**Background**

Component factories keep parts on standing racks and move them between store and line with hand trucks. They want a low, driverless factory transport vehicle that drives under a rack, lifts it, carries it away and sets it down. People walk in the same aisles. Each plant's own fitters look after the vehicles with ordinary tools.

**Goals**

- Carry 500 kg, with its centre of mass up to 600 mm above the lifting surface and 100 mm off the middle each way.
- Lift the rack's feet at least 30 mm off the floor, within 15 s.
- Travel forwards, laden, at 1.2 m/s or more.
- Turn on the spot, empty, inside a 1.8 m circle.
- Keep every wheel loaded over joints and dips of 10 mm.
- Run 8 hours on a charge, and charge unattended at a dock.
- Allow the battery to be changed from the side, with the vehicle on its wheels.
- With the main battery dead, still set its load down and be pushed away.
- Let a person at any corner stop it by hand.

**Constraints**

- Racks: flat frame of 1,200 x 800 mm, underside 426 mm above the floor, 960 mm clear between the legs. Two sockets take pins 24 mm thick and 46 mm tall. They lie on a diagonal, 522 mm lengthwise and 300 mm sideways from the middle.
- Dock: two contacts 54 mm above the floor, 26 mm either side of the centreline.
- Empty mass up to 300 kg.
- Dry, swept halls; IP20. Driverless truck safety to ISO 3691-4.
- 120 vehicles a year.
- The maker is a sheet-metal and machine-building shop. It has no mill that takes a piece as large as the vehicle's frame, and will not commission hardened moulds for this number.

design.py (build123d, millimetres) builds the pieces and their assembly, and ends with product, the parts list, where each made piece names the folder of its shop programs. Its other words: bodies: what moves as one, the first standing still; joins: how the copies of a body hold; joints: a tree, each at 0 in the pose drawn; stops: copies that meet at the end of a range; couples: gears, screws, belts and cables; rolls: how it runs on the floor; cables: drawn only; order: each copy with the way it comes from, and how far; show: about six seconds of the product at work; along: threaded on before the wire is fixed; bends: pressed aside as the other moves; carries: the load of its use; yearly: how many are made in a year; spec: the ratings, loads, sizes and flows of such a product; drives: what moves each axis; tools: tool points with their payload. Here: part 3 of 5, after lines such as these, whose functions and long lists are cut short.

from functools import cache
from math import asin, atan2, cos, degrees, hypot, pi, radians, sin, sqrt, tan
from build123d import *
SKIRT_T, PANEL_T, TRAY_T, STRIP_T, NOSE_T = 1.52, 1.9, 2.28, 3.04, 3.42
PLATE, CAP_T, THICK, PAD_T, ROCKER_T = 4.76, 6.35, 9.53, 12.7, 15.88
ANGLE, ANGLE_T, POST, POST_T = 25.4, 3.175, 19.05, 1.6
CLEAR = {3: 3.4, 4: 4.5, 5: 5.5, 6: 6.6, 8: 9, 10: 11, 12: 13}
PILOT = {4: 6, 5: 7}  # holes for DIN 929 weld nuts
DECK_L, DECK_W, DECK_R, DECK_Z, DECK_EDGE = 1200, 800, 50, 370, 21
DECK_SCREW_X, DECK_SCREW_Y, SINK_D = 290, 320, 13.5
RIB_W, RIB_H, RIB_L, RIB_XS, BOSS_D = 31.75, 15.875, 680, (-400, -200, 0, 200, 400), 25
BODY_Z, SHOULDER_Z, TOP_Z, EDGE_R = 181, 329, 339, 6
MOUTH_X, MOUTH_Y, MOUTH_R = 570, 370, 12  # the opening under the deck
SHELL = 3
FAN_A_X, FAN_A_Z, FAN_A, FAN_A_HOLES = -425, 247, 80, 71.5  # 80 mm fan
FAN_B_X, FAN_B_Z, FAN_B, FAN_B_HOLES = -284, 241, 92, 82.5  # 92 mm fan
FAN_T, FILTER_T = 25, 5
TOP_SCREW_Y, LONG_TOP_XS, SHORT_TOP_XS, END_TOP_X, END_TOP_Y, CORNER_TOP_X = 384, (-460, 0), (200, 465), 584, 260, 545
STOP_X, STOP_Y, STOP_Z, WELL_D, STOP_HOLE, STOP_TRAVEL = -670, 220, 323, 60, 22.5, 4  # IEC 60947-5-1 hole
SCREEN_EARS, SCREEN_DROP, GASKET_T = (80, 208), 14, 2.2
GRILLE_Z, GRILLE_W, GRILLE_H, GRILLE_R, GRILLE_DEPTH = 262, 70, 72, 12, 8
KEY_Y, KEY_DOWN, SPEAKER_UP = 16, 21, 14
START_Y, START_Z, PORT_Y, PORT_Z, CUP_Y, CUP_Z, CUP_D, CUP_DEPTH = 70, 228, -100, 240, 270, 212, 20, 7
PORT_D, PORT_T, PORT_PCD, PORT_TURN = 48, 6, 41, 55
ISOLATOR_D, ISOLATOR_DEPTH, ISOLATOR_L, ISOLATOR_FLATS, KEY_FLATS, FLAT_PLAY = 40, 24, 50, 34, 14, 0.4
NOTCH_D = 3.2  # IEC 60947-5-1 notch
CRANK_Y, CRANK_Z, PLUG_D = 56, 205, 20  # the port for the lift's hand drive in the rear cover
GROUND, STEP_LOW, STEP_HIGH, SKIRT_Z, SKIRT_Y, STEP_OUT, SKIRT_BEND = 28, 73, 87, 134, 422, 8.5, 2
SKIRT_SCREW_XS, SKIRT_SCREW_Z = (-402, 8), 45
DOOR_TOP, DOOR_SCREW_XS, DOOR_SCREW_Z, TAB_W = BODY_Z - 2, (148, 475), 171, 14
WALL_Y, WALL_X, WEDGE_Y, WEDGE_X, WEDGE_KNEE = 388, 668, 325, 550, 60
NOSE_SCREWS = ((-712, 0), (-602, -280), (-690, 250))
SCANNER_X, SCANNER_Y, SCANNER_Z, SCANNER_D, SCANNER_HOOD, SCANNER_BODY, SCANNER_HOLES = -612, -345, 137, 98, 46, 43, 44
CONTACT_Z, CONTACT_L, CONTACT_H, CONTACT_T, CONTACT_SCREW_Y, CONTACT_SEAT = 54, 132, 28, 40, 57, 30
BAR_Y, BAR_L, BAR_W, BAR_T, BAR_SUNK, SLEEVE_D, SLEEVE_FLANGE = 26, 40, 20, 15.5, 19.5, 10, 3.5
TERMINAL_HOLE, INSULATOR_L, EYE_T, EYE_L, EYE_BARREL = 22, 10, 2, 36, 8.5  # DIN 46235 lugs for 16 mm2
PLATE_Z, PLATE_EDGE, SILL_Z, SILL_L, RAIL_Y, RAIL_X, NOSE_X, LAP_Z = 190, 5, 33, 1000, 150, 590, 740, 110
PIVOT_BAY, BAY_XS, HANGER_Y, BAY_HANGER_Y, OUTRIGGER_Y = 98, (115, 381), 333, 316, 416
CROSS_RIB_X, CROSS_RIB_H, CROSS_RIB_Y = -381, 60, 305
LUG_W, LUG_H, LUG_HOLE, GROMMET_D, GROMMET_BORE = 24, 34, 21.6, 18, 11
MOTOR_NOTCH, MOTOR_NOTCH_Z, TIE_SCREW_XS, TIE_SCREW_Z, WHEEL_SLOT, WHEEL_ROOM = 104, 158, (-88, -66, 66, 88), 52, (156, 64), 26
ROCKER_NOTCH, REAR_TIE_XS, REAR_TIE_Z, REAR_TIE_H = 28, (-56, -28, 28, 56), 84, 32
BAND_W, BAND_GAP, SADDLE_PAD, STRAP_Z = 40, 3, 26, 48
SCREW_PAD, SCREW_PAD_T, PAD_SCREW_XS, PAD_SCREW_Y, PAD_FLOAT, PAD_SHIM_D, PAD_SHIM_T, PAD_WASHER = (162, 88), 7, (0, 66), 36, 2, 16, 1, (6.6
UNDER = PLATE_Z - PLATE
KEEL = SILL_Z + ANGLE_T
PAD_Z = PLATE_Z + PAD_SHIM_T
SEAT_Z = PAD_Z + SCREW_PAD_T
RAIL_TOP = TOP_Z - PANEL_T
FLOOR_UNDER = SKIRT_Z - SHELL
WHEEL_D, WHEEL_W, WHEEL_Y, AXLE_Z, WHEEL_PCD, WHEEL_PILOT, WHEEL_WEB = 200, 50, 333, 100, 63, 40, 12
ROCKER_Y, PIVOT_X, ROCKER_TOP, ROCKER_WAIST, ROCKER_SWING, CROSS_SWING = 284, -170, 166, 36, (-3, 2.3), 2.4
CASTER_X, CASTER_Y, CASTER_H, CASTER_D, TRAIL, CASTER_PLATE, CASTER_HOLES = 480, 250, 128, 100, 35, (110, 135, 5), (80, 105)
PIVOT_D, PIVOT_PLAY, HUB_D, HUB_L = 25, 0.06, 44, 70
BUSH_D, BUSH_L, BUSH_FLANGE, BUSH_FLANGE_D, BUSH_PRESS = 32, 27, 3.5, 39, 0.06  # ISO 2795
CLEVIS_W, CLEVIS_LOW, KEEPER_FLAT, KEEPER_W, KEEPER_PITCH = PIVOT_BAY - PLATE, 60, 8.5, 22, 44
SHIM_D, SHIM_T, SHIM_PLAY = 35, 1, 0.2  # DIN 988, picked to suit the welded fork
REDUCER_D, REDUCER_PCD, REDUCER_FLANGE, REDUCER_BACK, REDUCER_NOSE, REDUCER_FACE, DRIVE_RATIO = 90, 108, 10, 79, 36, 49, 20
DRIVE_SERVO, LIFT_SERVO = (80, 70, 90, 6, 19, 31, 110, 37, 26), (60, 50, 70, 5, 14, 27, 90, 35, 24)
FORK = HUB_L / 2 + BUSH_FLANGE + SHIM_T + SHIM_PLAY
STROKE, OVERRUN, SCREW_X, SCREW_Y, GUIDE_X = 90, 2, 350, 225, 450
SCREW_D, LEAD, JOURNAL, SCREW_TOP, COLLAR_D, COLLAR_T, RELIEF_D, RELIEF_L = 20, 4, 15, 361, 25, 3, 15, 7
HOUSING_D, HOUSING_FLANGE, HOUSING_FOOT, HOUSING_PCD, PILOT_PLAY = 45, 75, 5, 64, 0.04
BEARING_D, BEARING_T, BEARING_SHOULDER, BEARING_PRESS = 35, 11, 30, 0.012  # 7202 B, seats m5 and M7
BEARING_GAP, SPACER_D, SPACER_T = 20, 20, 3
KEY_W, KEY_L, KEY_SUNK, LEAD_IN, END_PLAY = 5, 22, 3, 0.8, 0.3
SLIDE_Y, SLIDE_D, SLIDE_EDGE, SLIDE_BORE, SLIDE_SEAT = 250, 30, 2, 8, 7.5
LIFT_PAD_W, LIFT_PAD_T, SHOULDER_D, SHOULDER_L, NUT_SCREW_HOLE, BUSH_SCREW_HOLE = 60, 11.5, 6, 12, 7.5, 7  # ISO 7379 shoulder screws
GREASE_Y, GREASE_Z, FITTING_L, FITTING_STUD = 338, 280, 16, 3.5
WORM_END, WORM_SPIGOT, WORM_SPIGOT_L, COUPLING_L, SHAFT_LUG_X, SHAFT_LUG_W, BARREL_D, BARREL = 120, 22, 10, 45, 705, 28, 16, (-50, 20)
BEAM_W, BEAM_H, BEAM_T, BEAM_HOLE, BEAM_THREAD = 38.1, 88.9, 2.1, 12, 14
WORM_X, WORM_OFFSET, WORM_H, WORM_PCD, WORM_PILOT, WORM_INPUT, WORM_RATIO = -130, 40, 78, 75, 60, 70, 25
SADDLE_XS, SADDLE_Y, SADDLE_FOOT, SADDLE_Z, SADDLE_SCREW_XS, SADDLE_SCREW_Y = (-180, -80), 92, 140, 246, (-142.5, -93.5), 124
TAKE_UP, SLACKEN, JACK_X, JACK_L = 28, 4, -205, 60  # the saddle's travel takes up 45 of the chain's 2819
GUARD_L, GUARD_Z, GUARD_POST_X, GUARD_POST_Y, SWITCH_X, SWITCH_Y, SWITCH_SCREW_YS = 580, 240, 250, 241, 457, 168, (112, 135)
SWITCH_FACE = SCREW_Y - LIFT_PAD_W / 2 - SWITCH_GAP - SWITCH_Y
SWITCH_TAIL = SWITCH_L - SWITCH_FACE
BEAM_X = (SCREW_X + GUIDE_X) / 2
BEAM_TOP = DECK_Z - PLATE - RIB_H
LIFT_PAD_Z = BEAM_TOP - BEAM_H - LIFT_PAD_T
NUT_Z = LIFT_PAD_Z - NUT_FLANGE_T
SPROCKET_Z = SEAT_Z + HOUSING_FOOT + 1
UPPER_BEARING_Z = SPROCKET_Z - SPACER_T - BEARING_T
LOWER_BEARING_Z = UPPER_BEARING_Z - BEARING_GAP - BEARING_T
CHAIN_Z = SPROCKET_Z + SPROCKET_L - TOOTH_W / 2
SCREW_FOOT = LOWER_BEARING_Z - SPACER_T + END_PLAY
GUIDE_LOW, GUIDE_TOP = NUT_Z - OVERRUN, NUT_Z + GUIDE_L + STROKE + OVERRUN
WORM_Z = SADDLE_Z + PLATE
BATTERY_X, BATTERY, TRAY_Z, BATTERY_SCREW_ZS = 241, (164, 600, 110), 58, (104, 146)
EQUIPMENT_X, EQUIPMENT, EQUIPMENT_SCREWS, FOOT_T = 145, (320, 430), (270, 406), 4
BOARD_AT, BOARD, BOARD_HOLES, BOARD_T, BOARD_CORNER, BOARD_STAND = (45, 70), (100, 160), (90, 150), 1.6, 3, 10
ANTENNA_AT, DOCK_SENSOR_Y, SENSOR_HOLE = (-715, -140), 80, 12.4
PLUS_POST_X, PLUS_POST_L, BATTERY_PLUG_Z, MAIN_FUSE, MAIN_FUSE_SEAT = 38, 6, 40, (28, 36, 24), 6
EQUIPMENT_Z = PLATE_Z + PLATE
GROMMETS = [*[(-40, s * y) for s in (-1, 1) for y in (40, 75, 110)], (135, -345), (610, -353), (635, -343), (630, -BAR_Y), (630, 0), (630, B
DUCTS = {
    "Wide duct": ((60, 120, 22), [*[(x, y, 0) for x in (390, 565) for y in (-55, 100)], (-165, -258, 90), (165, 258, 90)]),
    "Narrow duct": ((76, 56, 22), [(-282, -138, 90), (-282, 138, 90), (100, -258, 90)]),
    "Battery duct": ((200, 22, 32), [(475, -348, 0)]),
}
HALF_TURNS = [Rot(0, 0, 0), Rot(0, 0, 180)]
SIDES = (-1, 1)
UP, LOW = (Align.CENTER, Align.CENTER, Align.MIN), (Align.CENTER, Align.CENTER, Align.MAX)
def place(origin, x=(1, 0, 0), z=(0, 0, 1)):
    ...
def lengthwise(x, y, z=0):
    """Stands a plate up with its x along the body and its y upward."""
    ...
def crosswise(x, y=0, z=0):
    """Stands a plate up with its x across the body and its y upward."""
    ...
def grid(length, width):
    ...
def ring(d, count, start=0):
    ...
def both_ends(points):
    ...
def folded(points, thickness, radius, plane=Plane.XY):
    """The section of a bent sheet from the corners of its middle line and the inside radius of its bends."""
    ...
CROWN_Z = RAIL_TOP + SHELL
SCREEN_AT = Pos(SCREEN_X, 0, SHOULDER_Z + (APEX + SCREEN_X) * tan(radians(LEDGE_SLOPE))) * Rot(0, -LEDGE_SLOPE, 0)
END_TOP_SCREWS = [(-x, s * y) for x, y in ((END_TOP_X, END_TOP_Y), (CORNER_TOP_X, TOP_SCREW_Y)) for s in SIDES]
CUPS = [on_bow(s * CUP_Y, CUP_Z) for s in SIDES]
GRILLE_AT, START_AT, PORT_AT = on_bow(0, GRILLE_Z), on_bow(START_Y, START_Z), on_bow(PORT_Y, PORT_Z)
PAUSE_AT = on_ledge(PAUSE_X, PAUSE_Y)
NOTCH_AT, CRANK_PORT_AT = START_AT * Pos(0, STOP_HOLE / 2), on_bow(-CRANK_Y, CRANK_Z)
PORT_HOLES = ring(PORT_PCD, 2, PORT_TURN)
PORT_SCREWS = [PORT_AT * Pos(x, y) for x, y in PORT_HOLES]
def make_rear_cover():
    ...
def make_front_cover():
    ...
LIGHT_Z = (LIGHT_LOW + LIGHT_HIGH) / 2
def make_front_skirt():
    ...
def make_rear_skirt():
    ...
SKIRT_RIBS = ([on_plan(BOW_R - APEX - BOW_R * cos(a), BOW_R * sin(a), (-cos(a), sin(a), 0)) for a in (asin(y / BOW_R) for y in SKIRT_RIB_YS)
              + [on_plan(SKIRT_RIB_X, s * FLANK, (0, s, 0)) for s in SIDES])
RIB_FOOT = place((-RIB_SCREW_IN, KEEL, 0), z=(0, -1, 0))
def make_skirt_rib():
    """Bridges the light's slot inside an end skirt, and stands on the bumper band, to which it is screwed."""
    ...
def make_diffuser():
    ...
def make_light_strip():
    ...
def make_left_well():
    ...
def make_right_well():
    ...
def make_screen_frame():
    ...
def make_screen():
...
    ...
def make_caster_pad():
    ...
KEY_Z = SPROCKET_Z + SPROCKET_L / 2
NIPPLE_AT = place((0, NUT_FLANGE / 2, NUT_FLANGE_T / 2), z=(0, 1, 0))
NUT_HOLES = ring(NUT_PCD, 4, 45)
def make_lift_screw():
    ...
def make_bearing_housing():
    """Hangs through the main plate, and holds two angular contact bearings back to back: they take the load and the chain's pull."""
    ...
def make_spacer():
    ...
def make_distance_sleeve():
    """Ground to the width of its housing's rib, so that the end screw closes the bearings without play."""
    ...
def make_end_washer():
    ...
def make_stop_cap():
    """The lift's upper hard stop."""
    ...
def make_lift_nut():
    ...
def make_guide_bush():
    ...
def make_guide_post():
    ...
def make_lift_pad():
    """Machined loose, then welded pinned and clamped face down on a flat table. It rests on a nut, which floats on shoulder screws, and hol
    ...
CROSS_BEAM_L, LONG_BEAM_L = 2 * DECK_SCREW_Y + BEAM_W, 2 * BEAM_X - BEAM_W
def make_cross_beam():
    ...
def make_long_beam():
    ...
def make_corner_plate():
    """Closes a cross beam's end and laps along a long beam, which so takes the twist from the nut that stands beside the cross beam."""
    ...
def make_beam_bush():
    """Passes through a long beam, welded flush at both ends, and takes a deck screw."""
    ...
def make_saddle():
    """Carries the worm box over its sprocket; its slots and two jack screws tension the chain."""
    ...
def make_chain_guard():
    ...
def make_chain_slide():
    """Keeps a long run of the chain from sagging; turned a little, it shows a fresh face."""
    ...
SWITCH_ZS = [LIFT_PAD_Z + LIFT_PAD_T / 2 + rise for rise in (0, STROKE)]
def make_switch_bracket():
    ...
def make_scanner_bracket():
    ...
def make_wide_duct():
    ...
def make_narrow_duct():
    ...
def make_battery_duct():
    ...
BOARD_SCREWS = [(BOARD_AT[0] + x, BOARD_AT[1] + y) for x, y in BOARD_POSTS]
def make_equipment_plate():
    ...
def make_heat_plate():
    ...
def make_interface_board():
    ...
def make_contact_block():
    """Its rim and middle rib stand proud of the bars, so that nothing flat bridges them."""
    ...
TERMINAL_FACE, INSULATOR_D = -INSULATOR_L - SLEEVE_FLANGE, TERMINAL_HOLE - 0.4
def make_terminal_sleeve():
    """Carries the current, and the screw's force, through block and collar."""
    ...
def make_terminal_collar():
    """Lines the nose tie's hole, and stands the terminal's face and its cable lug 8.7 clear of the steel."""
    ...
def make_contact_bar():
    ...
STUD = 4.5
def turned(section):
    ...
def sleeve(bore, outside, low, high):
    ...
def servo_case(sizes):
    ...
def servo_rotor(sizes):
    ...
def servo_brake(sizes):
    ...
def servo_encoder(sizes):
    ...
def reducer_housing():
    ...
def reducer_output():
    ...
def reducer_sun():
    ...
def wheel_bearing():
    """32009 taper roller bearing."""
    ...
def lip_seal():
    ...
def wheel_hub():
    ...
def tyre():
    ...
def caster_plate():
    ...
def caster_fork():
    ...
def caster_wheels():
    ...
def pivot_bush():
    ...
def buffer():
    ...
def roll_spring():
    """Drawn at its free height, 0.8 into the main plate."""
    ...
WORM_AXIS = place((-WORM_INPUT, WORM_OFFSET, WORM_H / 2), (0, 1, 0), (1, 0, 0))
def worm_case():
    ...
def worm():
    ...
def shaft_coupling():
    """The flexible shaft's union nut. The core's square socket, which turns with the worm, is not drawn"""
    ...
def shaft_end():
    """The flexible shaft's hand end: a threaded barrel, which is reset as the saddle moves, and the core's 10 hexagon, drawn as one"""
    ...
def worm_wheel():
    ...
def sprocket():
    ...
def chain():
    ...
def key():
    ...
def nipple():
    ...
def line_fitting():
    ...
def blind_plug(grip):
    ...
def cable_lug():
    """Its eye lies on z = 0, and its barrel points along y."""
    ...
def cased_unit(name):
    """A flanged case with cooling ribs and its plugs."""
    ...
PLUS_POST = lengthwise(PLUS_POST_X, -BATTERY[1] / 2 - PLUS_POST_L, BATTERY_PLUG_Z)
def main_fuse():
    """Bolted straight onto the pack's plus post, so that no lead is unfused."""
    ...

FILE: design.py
@cache
def battery():
    length, width, height = BATTERY
    ear = BAY_XS[1] - PLATE / 2 - LUG_HOLE - BATTERY_X
    with BuildPart() as pack:
        Box(length, width, height, align=UP)
        fillet(pack.edges().filter_by(Axis.Y), 3)
        with BuildSketch(Plane.XZ.offset(width / 2)):
            with Locations((ear - 22, sum(BATTERY_SCREW_ZS) / 2 - TRAY_Z - TRAY_T)):
                RectangleRounded(68, 66, 4)
            with Locations(*[(ear, z - TRAY_Z - TRAY_T) for z in BATTERY_SCREW_ZS]):
                Circle(CLEAR[6] / 2, mode=Mode.SUBTRACT)
        extrude(amount=3)
        with Locations((-15, -width / 2 - 8, BATTERY_PLUG_Z)):
            Box(54, 16, 24)  # plug for minus and CAN
        with Locations(PLUS_POST):
            Cylinder(9, PLUS_POST_L, align=LOW)
            Cylinder(4, 14, align=LOW, mode=Mode.SUBTRACT)
        with Locations((16 - length / 2, -width / 2 - 14, 55)):  # handle
            Box(10, 28, 80)
            with Locations((0, 4, 0)):
                Box(10, 20, 64, mode=Mode.SUBTRACT)
    return pack.part


@cache
def scanner():
    r = SCANNER_D / 2
    with BuildPart() as head:
        add(turned([(0, 0), (36, 0), (38, 2), (38, 7), (37, 7), (r - 2, SCANNER_HOOD - 2), (r, SCANNER_HOOD - 2), (r, SCANNER_HOOD + SCANNER_BODY), (0, SCANNER_HOOD + SCANNER_BODY)]))
        with Locations(*[(x, y, SCANNER_HOOD + SCANNER_BODY) for x, y in grid(SCANNER_HOLES, SCANNER_HOLES)]):
            Cylinder(2.5, 10, align=LOW, mode=Mode.SUBTRACT)
        with Locations(Rot(0, 0, 90) * Pos(r, 0, SCANNER_HOOD + 27)):
            Box(16, 30, 16)  # plugs
    return head.part


@cache
def fan(size, holes):
    with BuildPart() as frame:
        with BuildSketch():
            RectangleRounded(size, size, 5)
            Circle(size / 2 - 2, mode=Mode.SUBTRACT)
            with Locations(*grid(holes, holes)):
                Circle(CLEAR[4] / 2, mode=Mode.SUBTRACT)
        extrude(amount=-FAN_T)
        with Locations((0, 0, -2)):
            Cylinder(size / 5, FAN_T - 2, align=LOW)
        with Locations((0, 0, -FAN_T)):
            Box(size - 2, 4, 2, align=UP)
            Box(4, size - 2, 2, align=UP)
        with Locations(*[Rot(0, 0, 360 * k / 7) * Pos(size * 0.32, 0, -12) * Rot(50, 0, 0) for k in range(7)]):
            Box(size * 0.27, 18, 1.2)
    return frame.part


@cache
def fan_filter(size, holes):
    """A cassette behind a fan; its fleece is not drawn"""
    with BuildPart() as frame:
        with BuildSketch():
            RectangleRounded(size, size, 5)
            with GridLocations(size / 6 - 2, size / 6 - 2, 6, 6):
                Rectangle(size / 6 - 3.5, size / 6 - 3.5, mode=Mode.SUBTRACT)
            with Locations(*grid(holes, holes)):
                Circle(4.2)
                Circle(CLEAR[4] / 2, mode=Mode.SUBTRACT)
        extrude(amount=-FILTER_T)
    return frame.part


@cache
def stop_body():
    return turned([(8, 17), (15, 17), (15, 0), (11, 0), (11, -14), (10.5, -14), (10.5, -42), (0, -42), (0, -8), (8, -8)])


@cache
def stop_head():
    with BuildPart() as head:
        add(turned([(0, STOP_TRAVEL - 8), (7.9, STOP_TRAVEL - 8), (7.9, 21), (15.3, 21), (15.3, 17), (16.3, 17), (17.5, 26), (21, 27), (21, 32), (0, 34)]))
        fillet([e for e in head.edges().filter_by(GeomType.CIRCLE) if e.radius > 20], 1.5)
    return head.part


@cache
def panel_fitting(bezel, high, face, thread, length):
    """A round fitting that a ring nut holds in a panel: button, switch or socket."""
    return turned([(0, -length), (thread / 2 - 0.5, -length), (thread / 2 - 0.5, -14), (thread / 2, -14), (thread / 2, 0), (bezel / 2, 0), (bezel / 2, high - 1), (bezel / 2 - 1, high),
                   (face / 2 + 1, high), (face / 2 + 1, high - 2), (face / 2, high - 2), (face / 2, high - 0.5), (0, high - 0.5)])


@cache
def panel_socket():
    """A capped socket whose flange two screws hold."""
    with BuildPart() as socket:
        add(panel_fitting(PORT_D, PORT_T, 32, 22, 36))
        with Locations(*PORT_HOLES):
            Cylinder(CLEAR[3] / 2, 2 * PORT_T, mode=Mode.SUBTRACT)
    return socket.part


@cache
def key_switch():
    with BuildPart() as switch:
        add(panel_fitting(20, 9, 12, 16, 28))
        with Locations(*[(s * (KEY_FLATS / 2 + 5), 0) for s in SIDES]):
            Box(10, 20, 28, align=LOW, mode=Mode.SUBTRACT)
    return switch.part


@cache
def release_switch():
    with BuildPart() as switch:
        add(panel_fitting(30, 3, 18, 22, 36))
        with Locations((0, STOP_HOLE / 2)):  # nose for the notch
            Cylinder(NOTCH_D / 2 - 0.1, SHELL - 0.5, align=LOW)
    return switch.part


@cache
def pause_cap():
    return turned([(0, 7.5), (8, 7.5), (8, 8.5), (13, 8.5), (13, 11.5), (11.5, 13), (0, 13.5)])


@cache
def isolator():
    with BuildPart() as switch:
        add(panel_fitting(54, 6, 44, ISOLATOR_D, ISOLATOR_L))
        with Locations((0, 0, 4)):
            Box(10, 42, 18, align=UP)
        with Locations(*[(s * (ISOLATOR_FLATS / 2 + 5), 0) for s in SIDES]):
            Box(10, ISOLATOR_D, ISOLATOR_L, align=LOW, mode=Mode.SUBTRACT)
    return switch.part


@cache
def speaker():
    return turned([(0, -14), (12, -14), (12, -7), (19, -3), (21, -3), (21, 0), (18, 0), (6, -4), (0, -3)])


@cache
def antenna():
    return turned([(0, -STUD), (2, -STUD), (2, 0), (15, 0), (15, 24), (7, 28), (5, 72), (0, 74)])


@cache
def grommet():
    r = GROMMET_D / 2
    return turned([(GROMMET_BORE / 2, 2), (r + 2, 2), (r + 2, 0), (r, 0), (r, -PLATE), (r + 1, -PLATE), (r, -PLATE - 2), (GROMMET_BORE / 2, -PLATE - 2)])


@cache
def strap():
    with BuildPart() as band:
        extrude(folded([(10, 1.5), (1.5 - STRAP_Z, 1.5), (1.5 - STRAP_Z, -45)], 3, 18, Plane.YZ), 10, both=True)
        Hole(CLEAR[4] / 2)
    return band.part


# ---------------------------------------------------------------- standard parts

def socket_screw(d, length, head, key_size, depth):
    with BuildPart() as screw:
        add(turned([(0, -length), (d / 2 - 0.5, -length), (d / 2, 0.5 - length), *head]))
        with BuildSketch(Plane.XY.offset(head[-1][1])):
            RegularPolygon(key_size / 2, 6, major_radius=False)
        extrude(amount=-depth, mode=Mode.SUBTRACT)
    return screw.part


@cache
def cap_screw(d, length):
    r, key_size = {3: (2.75, 2.5), 4: (3.5, 3), 5: (4.25, 4), 6: (5, 5), 8: (6.5, 6), 10: (8, 8)}[d]
    return socket_screw(d, length, [(d / 2, 0), (r, 0), (r, 0.9 * d), (r - 0.1 * d, d), (0, d)], key_size, 0.55 * d)


@cache
def button_screw(d, length):
    r, high, key_size = {3: (2.85, 1.65, 2), 4: (3.8, 2.2, 2.5), 5: (4.75, 2.75, 3), 6: (5.25, 3.3, 4)}[d]
    return socket_screw(d, length, [(d / 2, 0), (r, 0), (r, 0.15 * high), (0.8 * r, 0.65 * high), (0.48 * r, high), (0, high)], key_size, 0.6 * high)


@cache
def sunk_screw(length):
    return socket_screw(6, length, [(3, -3.72), (6.72, 0), (0, 0)], 4, 2.5)


@cache
def shoulder_screw():
    r, top = SHOULDER_D / 2, SHOULDER_L + 4.5
    return socket_screw(5, 9.5, [(2.5, 0), (r, 0), (r, SHOULDER_L), (5, SHOULDER_L), (5, top - 0.5), (4.5, top), (0, top)], 3, 2.5)


@cache
def tapping_screw():
    return turned([(0, -16), (0.4, -16), (2.1, -12.64), (2.1, 0), (4, 0), (4, 2), (2.6, 3.5), (0, 3.5)])


@cache
def hexagon(bore, flats, high, collar=0):
    with BuildPart() as nut:
        with BuildSketch():
            RegularPolygon(flats / 2, 6, major_radius=False)
        extrude(amount=high)
        if collar:
            Cylinder(flats / 2 - 0.2, collar, align=UP)
        Cylinder(bore / 2, 2 * (high + collar), mode=Mode.SUBTRACT)
    return nut.part


@cache
def hexagon_screw(d, length, flats, high):
    with BuildPart() as screw:
        with BuildSketch():
            RegularPolygon(flats / 2, 6, major_radius=False)
        extrude(amount=high)
        add(turned([(0, -length), (d / 2 - 0.6, -length), (d / 2, 0.6 - length), (d / 2, 0), (0, 0)]))
    return screw.part


@cache
def standoff(d, flats, length, stud):
    with BuildPart() as pillar:
        with BuildSketch():
            RegularPolygon(flats / 2, 6, major_radius=False)
        extrude(amount=length)
        Cylinder(d / 2, stud, align=LOW)
        with Locations((0, 0, length)):
            Cylinder(d / 2, 2.4 * d, align=LOW, mode=Mode.SUBTRACT)
    return pillar.part


WELD_NUT = {4: (9, 3.5), 5: (10, 4)}


@cache
def weld_nut(d):
    with BuildPart() as nut:
        add(hexagon(d, *WELD_NUT[d]))
        add(sleeve(CLEAR[d], PILOT[d] - 0.1, -0.6, 0))
    return nut.part


# ---------------------------------------------------------------- places

def facing(x, y, z):
    """Screws, nuts and bushes of the near side stand half a turn on, so that every grease way points outward."""
    return Pos(x, y, z) * HALF_TURNS[y < 0]


FLIP = Rot(180, 0, 0)
ROCKER_IN = ROCKER_Y - ROCKER_T / 2
AXLES = [place((0, s * ROCKER_IN, AXLE_Z), z=(0, s, 0)) for s in SIDES]
MOTORS = [at * Pos(0, 0, -REDUCER_BACK) for at in AXLES]
PIVOTS = [place((PIVOT_X, s * ROCKER_Y, AXLE_Z), (-s, 0, 0), (0, s, 0)) for s in SIDES] + [crosswise(CASTER_X, 0, AXLE_Z)]
CASTERS = grid(2 * CASTER_X, 2 * CASTER_Y)
KEEPERS = [at * Pos(0, KEEPER_HOLES[0][1] - AXLE_Z, PIVOT_END) for at in PIVOTS]
WORM_AT = Pos(WORM_X, 0, WORM_Z)
LIFT_MOTOR = WORM_AT * WORM_AXIS
SPROCKETS = [*SCREWS, (WORM_X, 0)]
SHAFT_ENDS = [*[Pos(x, y, SCREW_FOOT - END_PLAY) for x, y in SCREWS], Pos(WORM_X, 0, SPROCKET_Z)]
JACKS = [place((JACK_X, s * SADDLE_Y, PLATE_Z + LUG_W / 2), (0, 0, s), (-1, 0, 0)) for s in SIDES]
BATTERY_LUGS = [place((BAY_XS[1] - PLATE / 2 - LUG_HOLE, -BATTERY[1] / 2, z), (0, 0, 1), (0, -1, 0)) for z in BATTERY_SCREW_ZS]
COVER_CUPS = [turn * at for turn in HALF_TURNS for at in CUPS]
COVER_LUGS = [at * Pos(0, 0, -CUP_DEPTH - SHELL) for at in COVER_CUPS]
STOPS = [turn * Pos(STOP_X, s * STOP_Y, STOP_Z) for turn in HALF_TURNS for s in SIDES]
FANS_A, FANS_B = ([turn * at for turn in HALF_TURNS] for at in (FAN_A_AT, FAN_B_AT))
FAN_SCREWS = [turn * at * Pos(x, y) for turn in HALF_TURNS for at, holes in ((FAN_A_AT, FAN_A_HOLES), (FAN_B_AT, FAN_B_HOLES)) for x, y in grid(holes, holes)]
GRILLE_FITTINGS = [GRILLE_AT * Pos(s * KEY_Y, -KEY_DOWN, -GRILLE_DEPTH) for s in SIDES]
ISOLATOR_AT = HALF_TURNS[1] * GRILLE_AT * Pos(0, 0, -ISOLATOR_DEPTH)
SKIRT_SCREWS = [turn * lengthwise(x, -SKIRT_Y - STEP_OUT, SKIRT_SCREW_Z) for turn in HALF_TURNS for x in SKIRT_SCREW_XS]
DOOR_TABS = [turn * lengthwise(x, SKIRT_T - WALL_Y, DOOR_SCREW_Z) for turn in HALF_TURNS for x in DOOR_SCREW_XS]
RAIL_NUTS = both_ends([(x, -TOP_SCREW_Y) for x in SIDE_RAIL_XS]) + both_ends([(-END_TOP_X, s * END_TOP_Y) for s in SIDES])
STRAP_AT = place((PIVOT_BULKHEAD_XS[0] - PLATE / 2, 0, STRAP_Z), (0, -1, 0), (-1, 0, 0))
SWITCHES = [place((SWITCH_X, SWITCH_Y, z), z=(0, 1, 0)) for z in SWITCH_ZS]
TIES = [turn * lengthwise(0, RAIL_Y - PLATE / 2) for turn in HALF_TURNS[::-1]]
REAR_TIES = [place((CASTER_X, s * (RAIL_Y - PLATE / 2), REAR_TIE_Z), z=(0, -s, 0)) for s in SIDES]
TIE_SCREWS = [at * Pos(x, TIE_SCREW_Z) for at in TIES for x in TIE_SCREW_XS] + [at * Pos(x, 0) for at in REAR_TIES for x in REAR_TIE_XS]
OUTWARD = [HALF_TURNS[x < 0] for x, _ in SCREWS]
BEARINGS = [Pos(x, y, z) for x, y in SCREWS for z in (UPPER_BEARING_Z, LOWER_BEARING_Z)]
CONTACT_AT = crosswise(NOSE_X, 0, CONTACT_Z)
TERMINALS = [CONTACT_AT * Pos(s * BAR_Y, 0) for s in SIDES]
CABLE_LUGS = [at * Pos(0, 0, TERMINAL_FACE) * Rot(0, 180, 0) for at in TERMINALS]
RELEASE_AT, CHARGE_AT = HALF_TURNS[1] * START_AT, HALF_TURNS[1] * PORT_AT
SOCKET_SCREWS = [turn * at for turn in HALF_TURNS for at in PORT_SCREWS]
BOARD_Z = EQUIPMENT_Z + BOARD_STAND
BATTERY_AT = Pos(BATTERY_X, 0, TRAY_Z + TRAY_T)
MAIN_FUSE_AT = BATTERY_AT * PLUS_POST
DOCK_SENSOR_AT = crosswise(NOSE_X - PLATE / 2, DOCK_SENSOR_Y, CONTACT_Z)
COUPLING_AT, SHAFT_LUG_AT, CRANK_PLUG_AT = LIFT_MOTOR * Pos(0, 0, WORM_END), crosswise(SHAFT_LUG_X, CRANK_Y, CRANK_Z), HALF_TURNS[1] * CRANK_PORT_AT
# Each nut and bush is greased through a line from a nipple behind the apron; the near side's four come first.
GREASE_WAYS = [facing(end * x, s * SCREW_Y, NUT_Z) * NIPPLE_AT for s in SIDES for end, x in ((-1, GUIDE_X), (-1, SCREW_X), (1, SCREW_X), (1, GUIDE_X))]
GREASE_LUGS = [place((x, s * GREASE_Y, GREASE_Z), (0, 0, s * way), (0, s, 0)) for s in SIDES for x, way in zip(GREASE_XS, 2 * SIDES)]
LINE_ENDS = [at * Pos(0, 0, -THICK) * FLIP for at in GREASE_LUGS]
APRON_PLUGS = [place((x, s * (APRON_Y + PANEL_T / 2), GREASE_Z), z=(0, s, 0)) for s in SIDES for x in GREASE_XS]

if __name__ == "__main__":
    assembly = Compound(children=[
        Pos(0, 0, PLATE_Z) * make_main_plate(),  # Main plate-1
        *[lengthwise(0, s * RAIL_Y) * make_rail() for s in SIDES],  # Rail
        *[crosswise(x) * make_pivot_bulkhead() for x in PIVOT_BULKHEAD_XS],  # Pivot bulkhead
        crosswise(BAY_XS[0]) * make_stop_bulkhead(),  # Stop bulkhead-1
        crosswise(BAY_XS[1]) * make_bay_bulkhead(),  # Bay bulkhead-1
        crosswise(CROSS_RIB_X) * make_cross_rib(),  # Cross rib-1
        *[Pos(x, y, UNDER) * make_saddle_pad() for x, y in SADDLE_SCREWS],  # Saddle pad
        *[crosswise(s * (RAIL_X - PLATE / 2)) * make_end_plate() for s in SIDES],  # End plate
        *[crosswise(s * (NOSE_X - PLATE / 2)) * make_nose_tie() for s in SIDES],  # Nose tie
        *[turn * Pos(0, 0, FLOOR_UNDER) * make_nose_plate() for turn in HALF_TURNS],  # Nose plate
        *[at * Pos(0, -AXLE_Z, s * (FORK + THICK / 2)) * make_side_clevis() for at in PIVOTS[:2] for s in SIDES],  # Side clevis
        *[PIVOTS[2] * Pos(0, -AXLE_Z, s * (FORK + THICK / 2)) * make_cross_clevis() for s in SIDES],  # Cross clevis
        *[turn * Pos(0, SKIRT_T - SKIRT_Y - STEP_OUT, SILL_Z) * make_sill() for turn in HALF_TURNS],  # Sill
        *[turn * Pos(0, 0, KEEL) * make_bumper_band() for turn in HALF_TURNS],  # Bumper band
        *[turn * place(WALL_FROM, WALL_TO - WALL_FROM, (WALL_TO - WALL_FROM).cross(Vector(0, 0, 1))) * make_slot_wall() for turn in HALF_TURNS],  # Slot wall
        Pos(BATTERY_X, 0, TRAY_Z) * make_battery_tray(),  # Battery tray-1
        *[Pos(x, y, UNDER) * make_cover_post() for x, y in COVER_POSTS],  # Cover post
        *[Pos(x, y, PLATE_Z) * make_stop_post() for x, y in spots(STOPS)],  # Stop post
        *[turn * Pos(0, -MOUTH_Y, RAIL_TOP) * make_side_rail() for turn in HALF_TURNS],  # Side rail
        *[turn * Pos(-MOUTH_X, 0, RAIL_TOP) * Rot(0, 0, -90) * make_end_rail() for turn in HALF_TURNS],  # End rail
        *[at * make_lug() for at in COVER_LUGS + JACKS + BATTERY_LUGS],  # Lug
        SHAFT_LUG_AT * make_shaft_lug(),  # Shaft lug-1
        *[at * make_door_tab() for at in DOOR_TABS],  # Door tab
        *[Pos(0, s * WHEEL_Y, PLATE_Z) * make_wheel_cover() for s in SIDES],  # Wheel cover
        *[Pos(x, y, RAIL_TOP - ANGLE_T) * FLIP * weld_nut(4) for x, y in RAIL_NUTS],  # Rail nut
        *[at * Pos(0, 0, -SKIRT_T - ANGLE_T) * FLIP * weld_nut(5) for at in SKIRT_SCREWS],  # Sill nut
        *[Pos(x, y, NOSE_UNDER) * FLIP * weld_nut(5) for x, y in both_ends(NOSE_SCREWS)],  # Nose nut
        *[CONTACT_AT * Pos(s * CONTACT_SCREW_Y, 0, -PLATE) * FLIP * weld_nut(5) for s in SIDES],  # Block nut
        *[at * make_rail_tie() for at in TIES],  # Rail tie
        *[at * make_rear_tie() for at in REAR_TIES],  # Rear tie
        *[at * Pos(0, 0, PLATE) * cap_screw(8, 20) for at in TIE_SCREWS],  # Tie screw
        *[at * Pos(0, 0, -PLATE) * FLIP * hexagon(8, 13, 6.8, 9.2) for at in TIE_SCREWS],  # Tie nut
        # Running gear
        *[lengthwise(0, s * ROCKER_Y) * make_side_rocker() for s in SIDES],  # Side rocker
        crosswise(CASTER_X) * make_cross_rocker(),  # Cross rocker-1
        *[at * make_pivot_hub() for at in PIVOTS],  # Pivot hub
        *[at * end * Pos(0, 0, -HUB_L / 2) * pivot_bush() for at in PIVOTS for end in (Pos(), FLIP)],  # Pivot bush
        *[at * end * Pos(0, 0, -HUB_L / 2 - BUSH_FLANGE) * sleeve(PIVOT_D, SHIM_D, -SHIM_T, 0) for at in PIVOTS for end in (Pos(), FLIP)],  # Shim
        *[at * make_pivot_pin() for at in PIVOTS],  # Pivot pin
        *[at * make_keeper() for at in KEEPERS],  # Keeper
        *[at * Pos(s * KEEPER_PITCH / 2, 0, PLATE) * cap_screw(6, 14) for at in KEEPERS for s in SIDES],  # Keeper screw
        *[Pos(x, y, UNDER) * buffer() for x, y in BUFFERS],  # Buffer
        *[crosswise(CASTER_X) * at * roll_spring() for at in ROLL_SPRINGS],  # Roll spring
        *[Pos(x, y, CASTER_H) * make_caster_pad() for x, y in CASTERS],  # Caster pad
        *[Pos(x, y) * caster_plate() for x, y in CASTERS],  # Caster plate
        *[Pos(x, y) * caster_fork() for x, y in CASTERS],  # Caster fork
        *[lengthwise(x + TRAIL, y, CASTER_D / 2) * caster_wheels() for x, y in CASTERS],  # Caster wheels
        *[Pos(x + u, y + v, CASTER_H - CASTER_PLATE[2]) * FLIP * cap_screw(10, 16) for x, y in CASTERS for u, v in grid(*CASTER_HOLES)],  # Caster screw
        *[at * reducer_housing() for at in AXLES],  # Reducer housing
        *[at * reducer_sun() for at in AXLES],  # Reducer sun
        *[at * reducer_output() for at in AXLES],  # Reducer output
        *[at * Pos(0, 0, z) * wheel_bearing() for at in AXLES for z in (-14, 8)],  # Wheel bearing
        *[at * Pos(0, 0, REDUCER_NOSE - 7) * lip_seal() for at in AXLES],  # Lip seal
        *[at * Pos(x, y, -REDUCER_FLANGE) * FLIP * cap_screw(8, 25) for at in AXLES for x, y in ring(REDUCER_PCD, 6)],  # Reducer screw
        *[at * servo_case(DRIVE_SERVO) for at in MOTORS],  # Drive stator
        *[at * servo_rotor(DRIVE_SERVO) for at in MOTORS],  # Drive rotor
        *[at * servo_brake(DRIVE_SERVO) for at in MOTORS],  # Drive brake
        *[at * servo_encoder(DRIVE_SERVO) for at in MOTORS],  # Drive encoder
        *[at * Pos(x, y, -DRIVE_SERVO[0] / 8) * FLIP * cap_screw(6, 20) for at in MOTORS for x, y in ring(DRIVE_SERVO[2], 4, 45)],  # Motor screw
        *[at * wheel_hub() for at in AXLES],  # Wheel hub
        *[at * tyre() for at in AXLES],  # Tyre
        *[at * Pos(x, y, REDUCER_FACE + WHEEL_WEB) * cap_screw(8, 22) for at in AXLES for x, y in ring(WHEEL_PCD, 6)],  # Wheel screw
        STRAP_AT * strap(),  # Antistatic strap-1
        STRAP_AT * Pos(0, 0, 3) * button_screw(4, 8),  # Strap screw-1
        # Lift
        *[Pos(x, y, PLATE_Z) * sleeve(CLEAR[6], PAD_SHIM_D, 0, PAD_SHIM_T) for x, y in PAD_SCREWS],  # Pad shim
        *[at * make_screw_pad() for at in SCREW_PADS],  # Screw pad
        *[Pos(x, y, UNDER) * sleeve(*PAD_WASHER[:2], -PAD_WASHER[2], 0) for x, y in PAD_SCREWS],  # Pad washer
        *[Pos(x, y, UNDER - PAD_WASHER[2]) * FLIP * cap_screw(6, 14) for x, y in PAD_SCREWS],  # Pad screw
        *[Pos(x, y, SEAT_Z) * make_bearing_housing() for x, y in SCREWS],  # Bearing housing
        *[Pos(x, y, SEAT_Z + HOUSING_FOOT) * cap_screw(6, 12) for x, y in HOUSING_SCREWS],  # Housing screw
        *[at * sleeve(25, BEARING_D, 0, BEARING_T) for at in BEARINGS],  # Outer ring
        *[at * sleeve(JOURNAL, 24.9, 0, BEARING_T) for at in BEARINGS],  # Inner ring
        *[Pos(x, y, UPPER_BEARING_Z - BEARING_GAP) * make_distance_sleeve() for x, y in SCREWS],  # Distance sleeve
        *[Pos(x, y, z - SPACER_T) * make_spacer() for x, y in SCREWS for z in (LOWER_BEARING_Z, SPROCKET_Z)],  # Spacer
        *[facing(x, y, PLATE_Z) * make_lift_screw() for x, y in SCREWS],  # Lift screw
        *[facing(x, y, SPROCKET_Z) * sprocket() for x, y in SPROCKETS],  # Sprocket
        *[facing(x, y, KEY_Z) * Pos(JOURNAL / 2 - KEY_SUNK, 0) * key() for x, y in SPROCKETS],  # Key
        *[at * make_end_washer() for at in SHAFT_ENDS],  # End washer
        *[at * Pos(0, 0, -PLATE) * FLIP * button_screw(6, 12) for at in SHAFT_ENDS],  # End screw
        Pos(0, 0, CHAIN_Z) * chain(),  # Chain-1
        *[Pos(x, y, PLATE_Z) * make_chain_slide() for x, y in SLIDES],  # Chain slide

        *[Pos(x, y, PLATE_Z + SLIDE_SEAT) * cap_screw(4, 12) for x, y in SLIDES],  # Slide screw
        Pos(WORM_X, 0, PLATE_Z) * make_saddle(),  # Saddle-1
        *[Pos(x, y, PLATE_Z + PLATE) * sleeve(8.4, 16, 0, 1.6) for x, y in SADDLE_SCREWS],  # Saddle washer
        *[Pos(x, y, PLATE_Z + PLATE + 1.6) * cap_screw(8, 20) for x, y in SADDLE_SCREWS],  # Saddle screw
        *[at * Pos(0, 0, JACK_L + JACK_X - SADDLE_XS[0]) * hexagon_screw(6, JACK_L, 10, 4) for at in JACKS],  # Jack screw
        *[at * hexagon(6, 10, 5.2) for at in JACKS],  # Jack nut
        WORM_AT * worm_case(),  # Worm case-1
        WORM_AT * worm_wheel(),  # Worm wheel-1
        LIFT_MOTOR * worm(),  # Worm-1
        *[Pos(WORM_X + x, y, SADDLE_Z) * FLIP * cap_screw(6, 14) for x, y in ring(WORM_PCD, 4, 45)],  # Worm box screw
        LIFT_MOTOR * servo_case(LIFT_SERVO),  # Lift stator-1
        LIFT_MOTOR * servo_rotor(LIFT_SERVO),  # Lift rotor-1
        LIFT_MOTOR * servo_brake(LIFT_SERVO),  # Lift brake-1
        LIFT_MOTOR * servo_encoder(LIFT_SERVO),  # Lift encoder-1
        *[LIFT_MOTOR * Pos(x, y, -LIFT_SERVO[0] / 8) * FLIP * cap_screw(5, 16) for x, y in ring(LIFT_SERVO[2], 4, 45)],  # Lift motor screw
        COUPLING_AT * shaft_coupling(),  # Shaft coupling-1
        SHAFT_LUG_AT * shaft_end(),  # Shaft end-1
        *[SHAFT_LUG_AT * end * Pos(0, 0, PLATE / 2) * hexagon(BARREL_D, 19, 4) for end in (Pos(), FLIP)],  # Barrel nut
        *[Pos(x, y, PLATE_Z) * standoff(4, 7, GUARD_Z - PLATE_Z, STUD) for x, y in GUARD_POSTS],  # Guard post
        *[turn * Pos(0, GUARD_POST_Y, GUARD_Z) * make_chain_guard() for turn in HALF_TURNS],  # Chain guard
        *[Pos(x, y, GUARD_Z + SKIRT_T) * button_screw(4, 8) for x, y in GUARD_POSTS],  # Guard screw
        *[Pos(x, y, SEAT_Z) * make_guide_post() for x, y in GUIDES],  # Guide post
        *[Pos(x, y, PAD_Z - 2.5) * sleeve(13, 24, 0, 2.5) for x, y in GUIDES],  # Post washer
        *[Pos(x, y, PAD_Z - 2.5) * FLIP * hexagon(12, 18, 10.8, 14.4) for x, y in GUIDES],  # Post nut
        *[Pos(x, y, GUIDE_TOP + CAP_T) * make_stop_cap() for x, y in GUIDES],  # Stop cap
        *[Pos(x, y, GUIDE_TOP + CAP_T) * sunk_screw(16) for x, y in GUIDES],  # Cap screw
        Pos(SWITCH_X, SWITCH_Y, PLATE_Z) * make_switch_bracket(),  # Switch bracket-1
        *[Pos(x, y, PLATE_Z + PLATE) * cap_screw(4, 10) for x, y in SWITCH_SCREWS],  # Switch screw
        *[at * sleeve(0, 12, -SWITCH_TAIL, SWITCH_FACE) for at in SWITCHES],  # Lift switch
        *[at * end * Pos(0, 0, PLATE / 2) * hexagon(12, 17, 4) for at in SWITCHES for end in (Pos(), FLIP)],  # Switch nut
        *[facing(x, y, NUT_Z) * make_lift_nut() for x, y in SCREWS],  # Lift nut
        *[facing(x, y, NUT_Z) * make_guide_bush() for x, y in GUIDES],  # Guide bush
        *[at * line_fitting() for at in GREASE_WAYS + LINE_ENDS],  # Line fitting
        *[at * make_lug() for at in GREASE_LUGS],  # Grease lug
        *[at * nipple() for at in GREASE_LUGS],  # Grease nipple
        *[Pos(x, y, LIFT_PAD_Z) * turn * make_lift_pad() for (x, y), turn in zip(grid(2 * BEAM_X, 2 * SCREW_Y), OUTWARD)],  # Lift pad
        *[Pos(x + u, y + v, LIFT_PAD_Z) * shoulder_screw() for x, y in SCREWS for u, v in NUT_HOLES],  # Nut screw
        *[Pos(x + u, y + v, LIFT_PAD_Z + LIFT_PAD_T) * sleeve(5.3, 10, 0, 1) for x, y in GUIDES for u, v in NUT_HOLES],  # Bush washer
        *[Pos(x + u, y + v, LIFT_PAD_Z + LIFT_PAD_T + 1) * cap_screw(5, 20) for x, y in GUIDES for u, v in NUT_HOLES],  # Bush screw
        *[Pos(s * BEAM_X, 0, BEAM_TOP - BEAM_H / 2) * make_cross_beam() for s in SIDES],  # Cross beam
        *[Pos(0, s * DECK_SCREW_Y, BEAM_TOP - BEAM_W / 2) * make_long_beam() for s in SIDES],  # Long beam
        *[place((s * BEAM_X, side * (CROSS_BEAM_L + STRIP_T) / 2, BEAM_TOP), (-s, 0, 0), (0, s, 0)) * make_corner_plate() for side in SIDES for s in SIDES],  # Corner plate
        *[Pos(x, y, BEAM_TOP) * make_beam_bush() for x, y in DECK_SCREWS],  # Beam bush
        # Deck
        Pos(0, 0, DECK_Z) * make_deck_plate(),  # Deck plate-1
        *[turn * Pos(0, 0, DECK_Z) * make_deck_rim() for turn in HALF_TURNS],  # Deck rim
        *[turn * Pos(0, 0, DECK_Z - PLATE) * make_apron() for turn in HALF_TURNS],  # Apron
        *[at * blind_plug(PANEL_T) for at in APRON_PLUGS],  # Apron plug
        *[lengthwise(x, 0, BEAM_TOP + RIB_H / 2) * make_deck_rib() for x in RIB_XS],  # Deck rib
        *[Pos(x, y, BEAM_TOP) * make_deck_boss() for x, y in DECK_SCREWS],  # Deck boss
        *[Pos(x, y, BEAM_TOP) * make_pin_boss() for x, y in PINS],  # Pin boss
        *[Pos(x, y, DECK_Z) * make_locating_pin() for x, y in PINS],  # Locating pin
        *[Pos(x, y, DECK_Z) * sunk_screw(30) for x, y in DECK_SCREWS],  # Deck screw
        # Electrics
        BATTERY_AT * battery(),  # Battery-1
        MAIN_FUSE_AT * main_fuse(),  # Main fuse-1
        MAIN_FUSE_AT * Pos(0, 0, MAIN_FUSE_SEAT) * cap_screw(8, 16),  # Fuse screw-1
        *[at * Pos(0, 0, 3) * cap_screw(6, 12) for at in BATTERY_LUGS],  # Battery screw
        Pos(EQUIPMENT_X, 0, PLATE_Z) * make_equipment_plate(),  # Equipment plate-1
        *[Pos(x, y, EQUIPMENT_Z) * cap_screw(4, 10) for x, y in PLATE_SCREWS],  # Plate screw
        *[at * make_heat_plate() for at in UNIT_PLACES["Servo drive"]],  # Heat plate
        *[at * cased_unit("Servo drive") for at in UNIT_PLACES["Servo drive"]],  # Servo drive
        *[at * cap_screw(4, 12) for at in DRIVE_SCREWS],  # Drive screw
        *[at * cased_unit("Computer") for at in UNIT_PLACES["Computer"]],  # Computer
        *[at * cased_unit("Converter") for at in UNIT_PLACES["Converter"]],  # Converter
        *[at * cased_unit("Safety controller") for at in UNIT_PLACES["Safety controller"]],  # Safety controller
        *[at * cased_unit("Radio") for at in UNIT_PLACES["Radio"]],  # Radio
        *[at * cased_unit("Fuse panel") for at in UNIT_PLACES["Fuse panel"]],  # Fuse panel
        *[at * cased_unit("Network switch") for at in UNIT_PLACES["Network switch"]],  # Network switch
        *[at * cased_unit("Contactor") for at in UNIT_PLACES["Contactor"]],  # Contactor
        *[at * cased_unit("Precharge relay") for at in UNIT_PLACES["Precharge relay"]],  # Precharge relay
        *[at * cased_unit("Release battery") for at in UNIT_PLACES["Release battery"]],  # Release battery
        *[at * cased_unit("Braking resistor") for at in UNIT_PLACES["Braking resistor"]],  # Braking resistor
        *[at * cap_screw(4, 8) for at in UNIT_SCREWS],  # Unit screw
        *[Pos(x, y, EQUIPMENT_Z) * standoff(3, 5.5, BOARD_STAND, STUD) for x, y in BOARD_SCREWS],  # Board post
        Pos(*BOARD_AT, BOARD_Z) * make_interface_board(),  # Interface board-1
        *[Pos(x, y, BOARD_Z + BOARD_T) * cap_screw(3, 6) for x, y in BOARD_SCREWS],  # Board screw
        *[Pos(x, y, PLATE_Z) * antenna() for x, y in both_ends([ANTENNA_AT])],  # Antenna
        *[Pos(x, y, PLATE_Z) * grommet() for x, y in GROMMETS],  # Grommet
        *[at * make_wide_duct() for at in DUCT_PLACES["Wide duct"]],  # Wide duct
        *[at * make_narrow_duct() for at in DUCT_PLACES["Narrow duct"]],  # Narrow duct
        *[at * make_battery_duct() for at in DUCT_PLACES["Battery duct"]],  # Battery duct
        *[at * button_screw(4, 6) for at in DUCT_SCREWS],  # Duct screw
        *[at * Pos(0, 0, SCANNER_Z) * scanner() for at in SCANNERS],  # Scanner
        *[at * Pos(0, 0, PLATE_Z) * make_scanner_bracket() for at in SCANNERS],  # Scanner bracket
        *[at * Pos(x, y, SCANNER_TOP + STRIP_T) * cap_screw(5, 10) for at in SCANNERS for x, y in grid(SCANNER_HOLES, SCANNER_HOLES)],  # Scanner screw
        *[at * cap_screw(4, 8) for at in SCANNER_SCREWS],  # Bracket screw
        CONTACT_AT * make_contact_block(),  # Contact block-1
        *[at * Pos(0, 0, CONTACT_T - BAR_SUNK) * make_contact_bar() for at in TERMINALS],  # Contact bar
        *[at * make_terminal_collar() for at in TERMINALS],  # Terminal collar
        *[at * make_terminal_sleeve() for at in TERMINALS],  # Terminal sleeve
        *[at * cable_lug() for at in CABLE_LUGS],  # Cable lug
        *[at * Pos(0, 0, EYE_T) * cap_screw(6, 45) for at in CABLE_LUGS],  # Terminal screw
        *[CONTACT_AT * Pos(s * CONTACT_SCREW_Y, 0, CONTACT_SEAT) * cap_screw(5, 40) for s in SIDES],  # Block screw
        DOCK_SENSOR_AT * sleeve(0, 12, -13, 32),  # Dock sensor-1
        *[DOCK_SENSOR_AT * end * Pos(0, 0, PLATE / 2) * hexagon(12, 17, 4) for end in (Pos(), FLIP)],  # Switch nut
        # Covers
        Pos() * make_front_skirt(),  # Front skirt-1
        HALF_TURNS[1] * make_rear_skirt(),  # Rear skirt-1
        *[turn * at * make_skirt_rib() for turn in HALF_TURNS for at in SKIRT_RIBS],  # Skirt rib
        *[turn * at * RIB_FOOT * Pos(0, 0, STRIP_T) * tapping_screw() for turn in HALF_TURNS for at in SKIRT_RIBS],  # Rib screw
        *[turn * Pos(0, 0, LIGHT_Z) * make_diffuser() for turn in HALF_TURNS],  # Diffuser
        *[turn * Pos(0, 0, LIGHT_Z) * make_light_strip() for turn in HALF_TURNS],  # Light strip
        *[Pos(x, y, SKIRT_Z) * button_screw(5, 12) for x, y in both_ends(NOSE_SCREWS[:1])],  # Nose screw
        *[Pos(x, y, SKIRT_Z) * button_screw(5, 12) for x, y in both_ends(NOSE_SCREWS[1:])],  # Black screw
        *[turn * make_long_skirt() for turn in HALF_TURNS],  # Long skirt
        *[at * button_screw(5, 10) for at in SKIRT_SCREWS],  # Skirt screw
        *[turn * make_short_skirt() for turn in HALF_TURNS],  # Short skirt
        *[at * Pos(0, 0, SKIRT_T) * button_screw(4, 8) for at in DOOR_TABS],  # Door screw
        *[turn * make_long_panel() for turn in HALF_TURNS],  # Long panel
        *[turn * make_short_panel() for turn in HALF_TURNS],  # Short panel
        *[Pos(x, y, TOP_Z) * button_screw(4, 10) for x, y in both_ends([(x, -TOP_SCREW_Y) for x in LONG_TOP_XS + SHORT_TOP_XS])],  # Panel screw
        *[at * Pos(0, 0, -PANEL_T) * fan(FAN_A, FAN_A_HOLES) for at in FANS_A],  # Small fan
        *[at * Pos(0, 0, -PANEL_T) * fan(FAN_B, FAN_B_HOLES) for at in FANS_B],  # Large fan
        *[at * Pos(0, 0, -PANEL_T - FAN_T) * fan_filter(FAN_A, FAN_A_HOLES) for at in FANS_A],  # Small filter
        *[at * Pos(0, 0, -PANEL_T - FAN_T) * fan_filter(FAN_B, FAN_B_HOLES) for at in FANS_B],  # Large filter
        *[at * button_screw(4, 40) for at in FAN_SCREWS],  # Fan screw
        *[at * Pos(0, 0, -PANEL_T - FAN_T - FILTER_T) * FLIP * hexagon(4, 7, 3.2, 5) for at in FAN_SCREWS],  # Fan nut
        Pos() * make_front_cover(),  # Front cover-1
        HALF_TURNS[1] * make_rear_cover(),  # Rear cover-1
        *[Pos(x, y, CROWN_Z) * button_screw(4, 10) for x, y in both_ends(END_TOP_SCREWS)],  # Cover screw
        *[at * make_screw_cup() for at in COVER_CUPS],  # Screw cup
        *[at * Pos(0, 0, -CUP_DEPTH) * button_screw(6, 12) for at in COVER_CUPS],  # Cup screw
        *[at * make_left_well() for at in STOPS[0::2]],  # Left well
        *[at * make_right_well() for at in STOPS[1::2]],  # Right well
        *[at * stop_body() for at in STOPS],  # Stop switch
        *[at * stop_head() for at in STOPS],  # Stop head
        *[at * Pos(0, 0, -SHELL) * FLIP * hexagon(22, 27, 5) for at in STOPS],  # Ring nut
        SCREEN_AT * make_screen_frame(),  # Screen frame-1
        *[SCREEN_AT * Pos(x, y, -SCREEN_DROP - SHELL) * FLIP * sleeve(4, 5, -6, 0) for x, y in grid(*SCREEN_EARS)],  # Insert
        SCREEN_AT * Pos(0, 0, -SHELL - GASKET_T) * make_screen_gasket(),  # Screen gasket-1
        SCREEN_AT * make_screen(),  # Screen-1
        *[SCREEN_AT * Pos(x, y, -SCREEN_DROP - SHELL - 2) * FLIP * button_screw(4, 8) for x, y in grid(*SCREEN_EARS)],  # Screen screw
        GRILLE_AT * make_grille(),  # Grille-1
        GRILLE_AT * Pos(0, SPEAKER_UP, -GRILLE_DEPTH - SHELL) * speaker(),  # Loudspeaker-1
        GRILLE_FITTINGS[0] * panel_fitting(19, 4, 11, 16, 28),  # Reset button-1
        GRILLE_FITTINGS[1] * key_switch(),  # Key switch-1
        *[at * Pos(0, 0, -SHELL) * FLIP * hexagon(16, 19, 4) for at in GRILLE_FITTINGS],  # Small ring nut
        START_AT * panel_fitting(30, 3, 18, 22, 36),  # Start button-1
        RELEASE_AT * release_switch(),  # Release switch-1
        *[at * Pos(0, 0, -SHELL - 0.12) * FLIP * hexagon(22, 27, 5) for at in (START_AT, RELEASE_AT)],  # Ring nut
        PAUSE_AT * panel_fitting(28, 8, 18, 22, 36),  # Pause button-1
        PAUSE_AT * pause_cap(),  # Pause cap-1
        PAUSE_AT * Pos(0, 0, -SHELL) * FLIP * hexagon(22, 27, 5),  # Ring nut-7
        PORT_AT * panel_socket(),  # Service socket-1
        CHARGE_AT * panel_socket(),  # Charging socket-1
        *[at * Pos(0, 0, PORT_T) * button_screw(3, 16) for at in SOCKET_SCREWS],  # Socket screw
        *[at * Pos(0, 0, -SHELL - 0.14) * FLIP * hexagon(3, 5.5, 2.4, 4) for at in SOCKET_SCREWS],  # Socket nut
        HALF_TURNS[1] * GRILLE_AT * make_isolator_recess(),  # Isolator recess-1
        ISOLATOR_AT * isolator(),  # Isolator-1
        ISOLATOR_AT * Pos(0, 0, -SHELL) * FLIP * hexagon(ISOLATOR_D, 46, 6),  # Isolator nut-1
        CRANK_PLUG_AT * blind_plug(SHELL),  # Port plug-1
    ])


# ---------------------------------------------------------------- parts list

STEEL, STRONG, ALLOY, SHEET_ALLOY, BRONZE = "mild steel S235", "structural steel S355", "aluminium 6061-T6", "aluminium 5052-H32", "phosphor bronze"
BLACK, GREY, FRAME_GREY, ZINC, BRIGHT, PLASTIC = "#141416 paint", "#555b66 paint", "#3a3c40 paint", "zinc steel", "stainless steel", "#141416 plastic"
# Copies, material, finish
MADE = {
    "Main plate": (1, STRONG, BLACK), "Rail": (2, STRONG, BLACK), "Pivot bulkhead": (2, STEEL, BLACK), "Stop bulkhead": (1, STEEL, BLACK), "Cross rib": (1, STRONG, BLACK),
    "Bay bulkhead": (1, STEEL, BLACK), "End plate": (2, STEEL, BLACK), "Nose tie": (2, STEEL, BLACK), "Nose plate": (2, STEEL, BLACK), "Shaft lug": (1, STEEL, BLACK),
    "Side clevis": (4, STEEL, BLACK), "Cross clevis": (2, STEEL, BLACK), "Sill": (2, STEEL, BLACK), "Slot wall": (2, STEEL, BLACK),
    "Battery tray": (1, STEEL, BLACK), "Cover post": (12, STEEL, BLACK), "Side rail": (2, STEEL, BLACK), "End rail": (2, STEEL, BLACK),
    "Lug": (8, STEEL, BLACK), "Wheel cover": (2, STEEL, BLACK), "Screw pad": (4, STRONG, "blackened steel"), "Bumper band": (2, STEEL, BLACK),
    "Saddle pad": (4, STEEL, BLACK), "Door tab": (4, STEEL, BLACK), "Stop post": (4, STEEL, BLACK), "Rail tie": (2, STEEL, ZINC), "Rear tie": (2, STEEL, ZINC),
    "Side rocker": (2, STRONG, FRAME_GREY), "Cross rocker": (1, STRONG, FRAME_GREY), "Pivot hub": (3, STRONG, FRAME_GREY), "Caster pad": (4, STEEL, FRAME_GREY),
    "Pivot pin": (3, "alloy steel 42CrMo4", "steel"), "Keeper": (3, STEEL, ZINC),
    "Bearing housing": (4, ALLOY, "aluminium"), "Spacer": (8, "steel C45", "blackened steel"), "Lift screw": (4, "steel C45", "steel"), "End washer": (5, STRONG, ZINC),
    "Distance sleeve": (4, "steel C45", "blackened steel"), "Stop cap": (4, STRONG, ZINC), "Chain slide": (2, "acetal (POM)", "white plastic"),
    "Saddle": (1, STEEL, ZINC), "Chain guard": (2, STEEL, "yellow paint"), "Guide post": (4, "alloy steel 42CrMo4", "steel"), "Switch bracket": (1, STEEL, ZINC),
    "Lift nut": (4, BRONZE, "bronze"), "Guide bush": (4, BRONZE, "bronze"), "Lift pad": (4, STEEL, FRAME_GREY), "Cross beam": (2, STEEL, FRAME_GREY),
    "Long beam": (2, STEEL, FRAME_GREY), "Corner plate": (4, STEEL, FRAME_GREY), "Beam bush": (4, STEEL, FRAME_GREY), "Grease lug": (8, STEEL, FRAME_GREY),
    "Deck plate": (1, STRONG, GREY), "Deck rim": (2, STEEL, GREY), "Apron": (2, STEEL, GREY), "Deck rib": (5, STEEL, GREY), "Deck boss": (4, STEEL, GREY),
    "Pin boss": (2, STEEL, GREY), "Locating pin": (2, "alloy steel 42CrMo4", "blackened steel"),
    "Equipment plate": (1, SHEET_ALLOY, "aluminium"), "Heat plate": (3, SHEET_ALLOY, "aluminium"), "Interface board": (1, "FR4", "green plastic"),
    "Scanner bracket": (2, SHEET_ALLOY, "aluminium"), "Contact block": (1, "acetal (POM)", PLASTIC), "Contact bar": (2, "copper", "nickel"),
    "Terminal sleeve": (2, "brass C360", "brass"), "Terminal collar": (2, "acetal (POM)", PLASTIC),
    "Front skirt": (1, "ABS", BLACK), "Rear skirt": (1, "ABS", BLACK), "Skirt rib": (12, "ABS", PLASTIC), "Diffuser": (2, "acrylic", "white plastic"),
    "Long skirt": (2, STEEL, BLACK), "Short skirt": (2, STEEL, BLACK), "Long panel": (2, SHEET_ALLOY, BLACK), "Short panel": (2, SHEET_ALLOY, BLACK),
    "Front cover": (1, "ABS", BLACK), "Rear cover": (1, "ABS", BLACK), "Screw cup": (4, ALLOY, BLACK), "Left well": (2, "PA12", PLASTIC),
    "Right well": (2, "PA12", PLASTIC), "Screen frame": (1, "PA12", PLASTIC), "Grille": (1, "PA12", PLASTIC), "Screen gasket": (1, "foam", "black rubber"),
    "Isolator recess": (1, "PA12", PLASTIC), **{name: (len(places), "ABS V0", "grey plastic") for name, (_, places) in DUCTS.items()},
}
FOLDERS = {**{name: name.lower().replace(" ", "_") for name in MADE}, "Grease lug": "lug"}
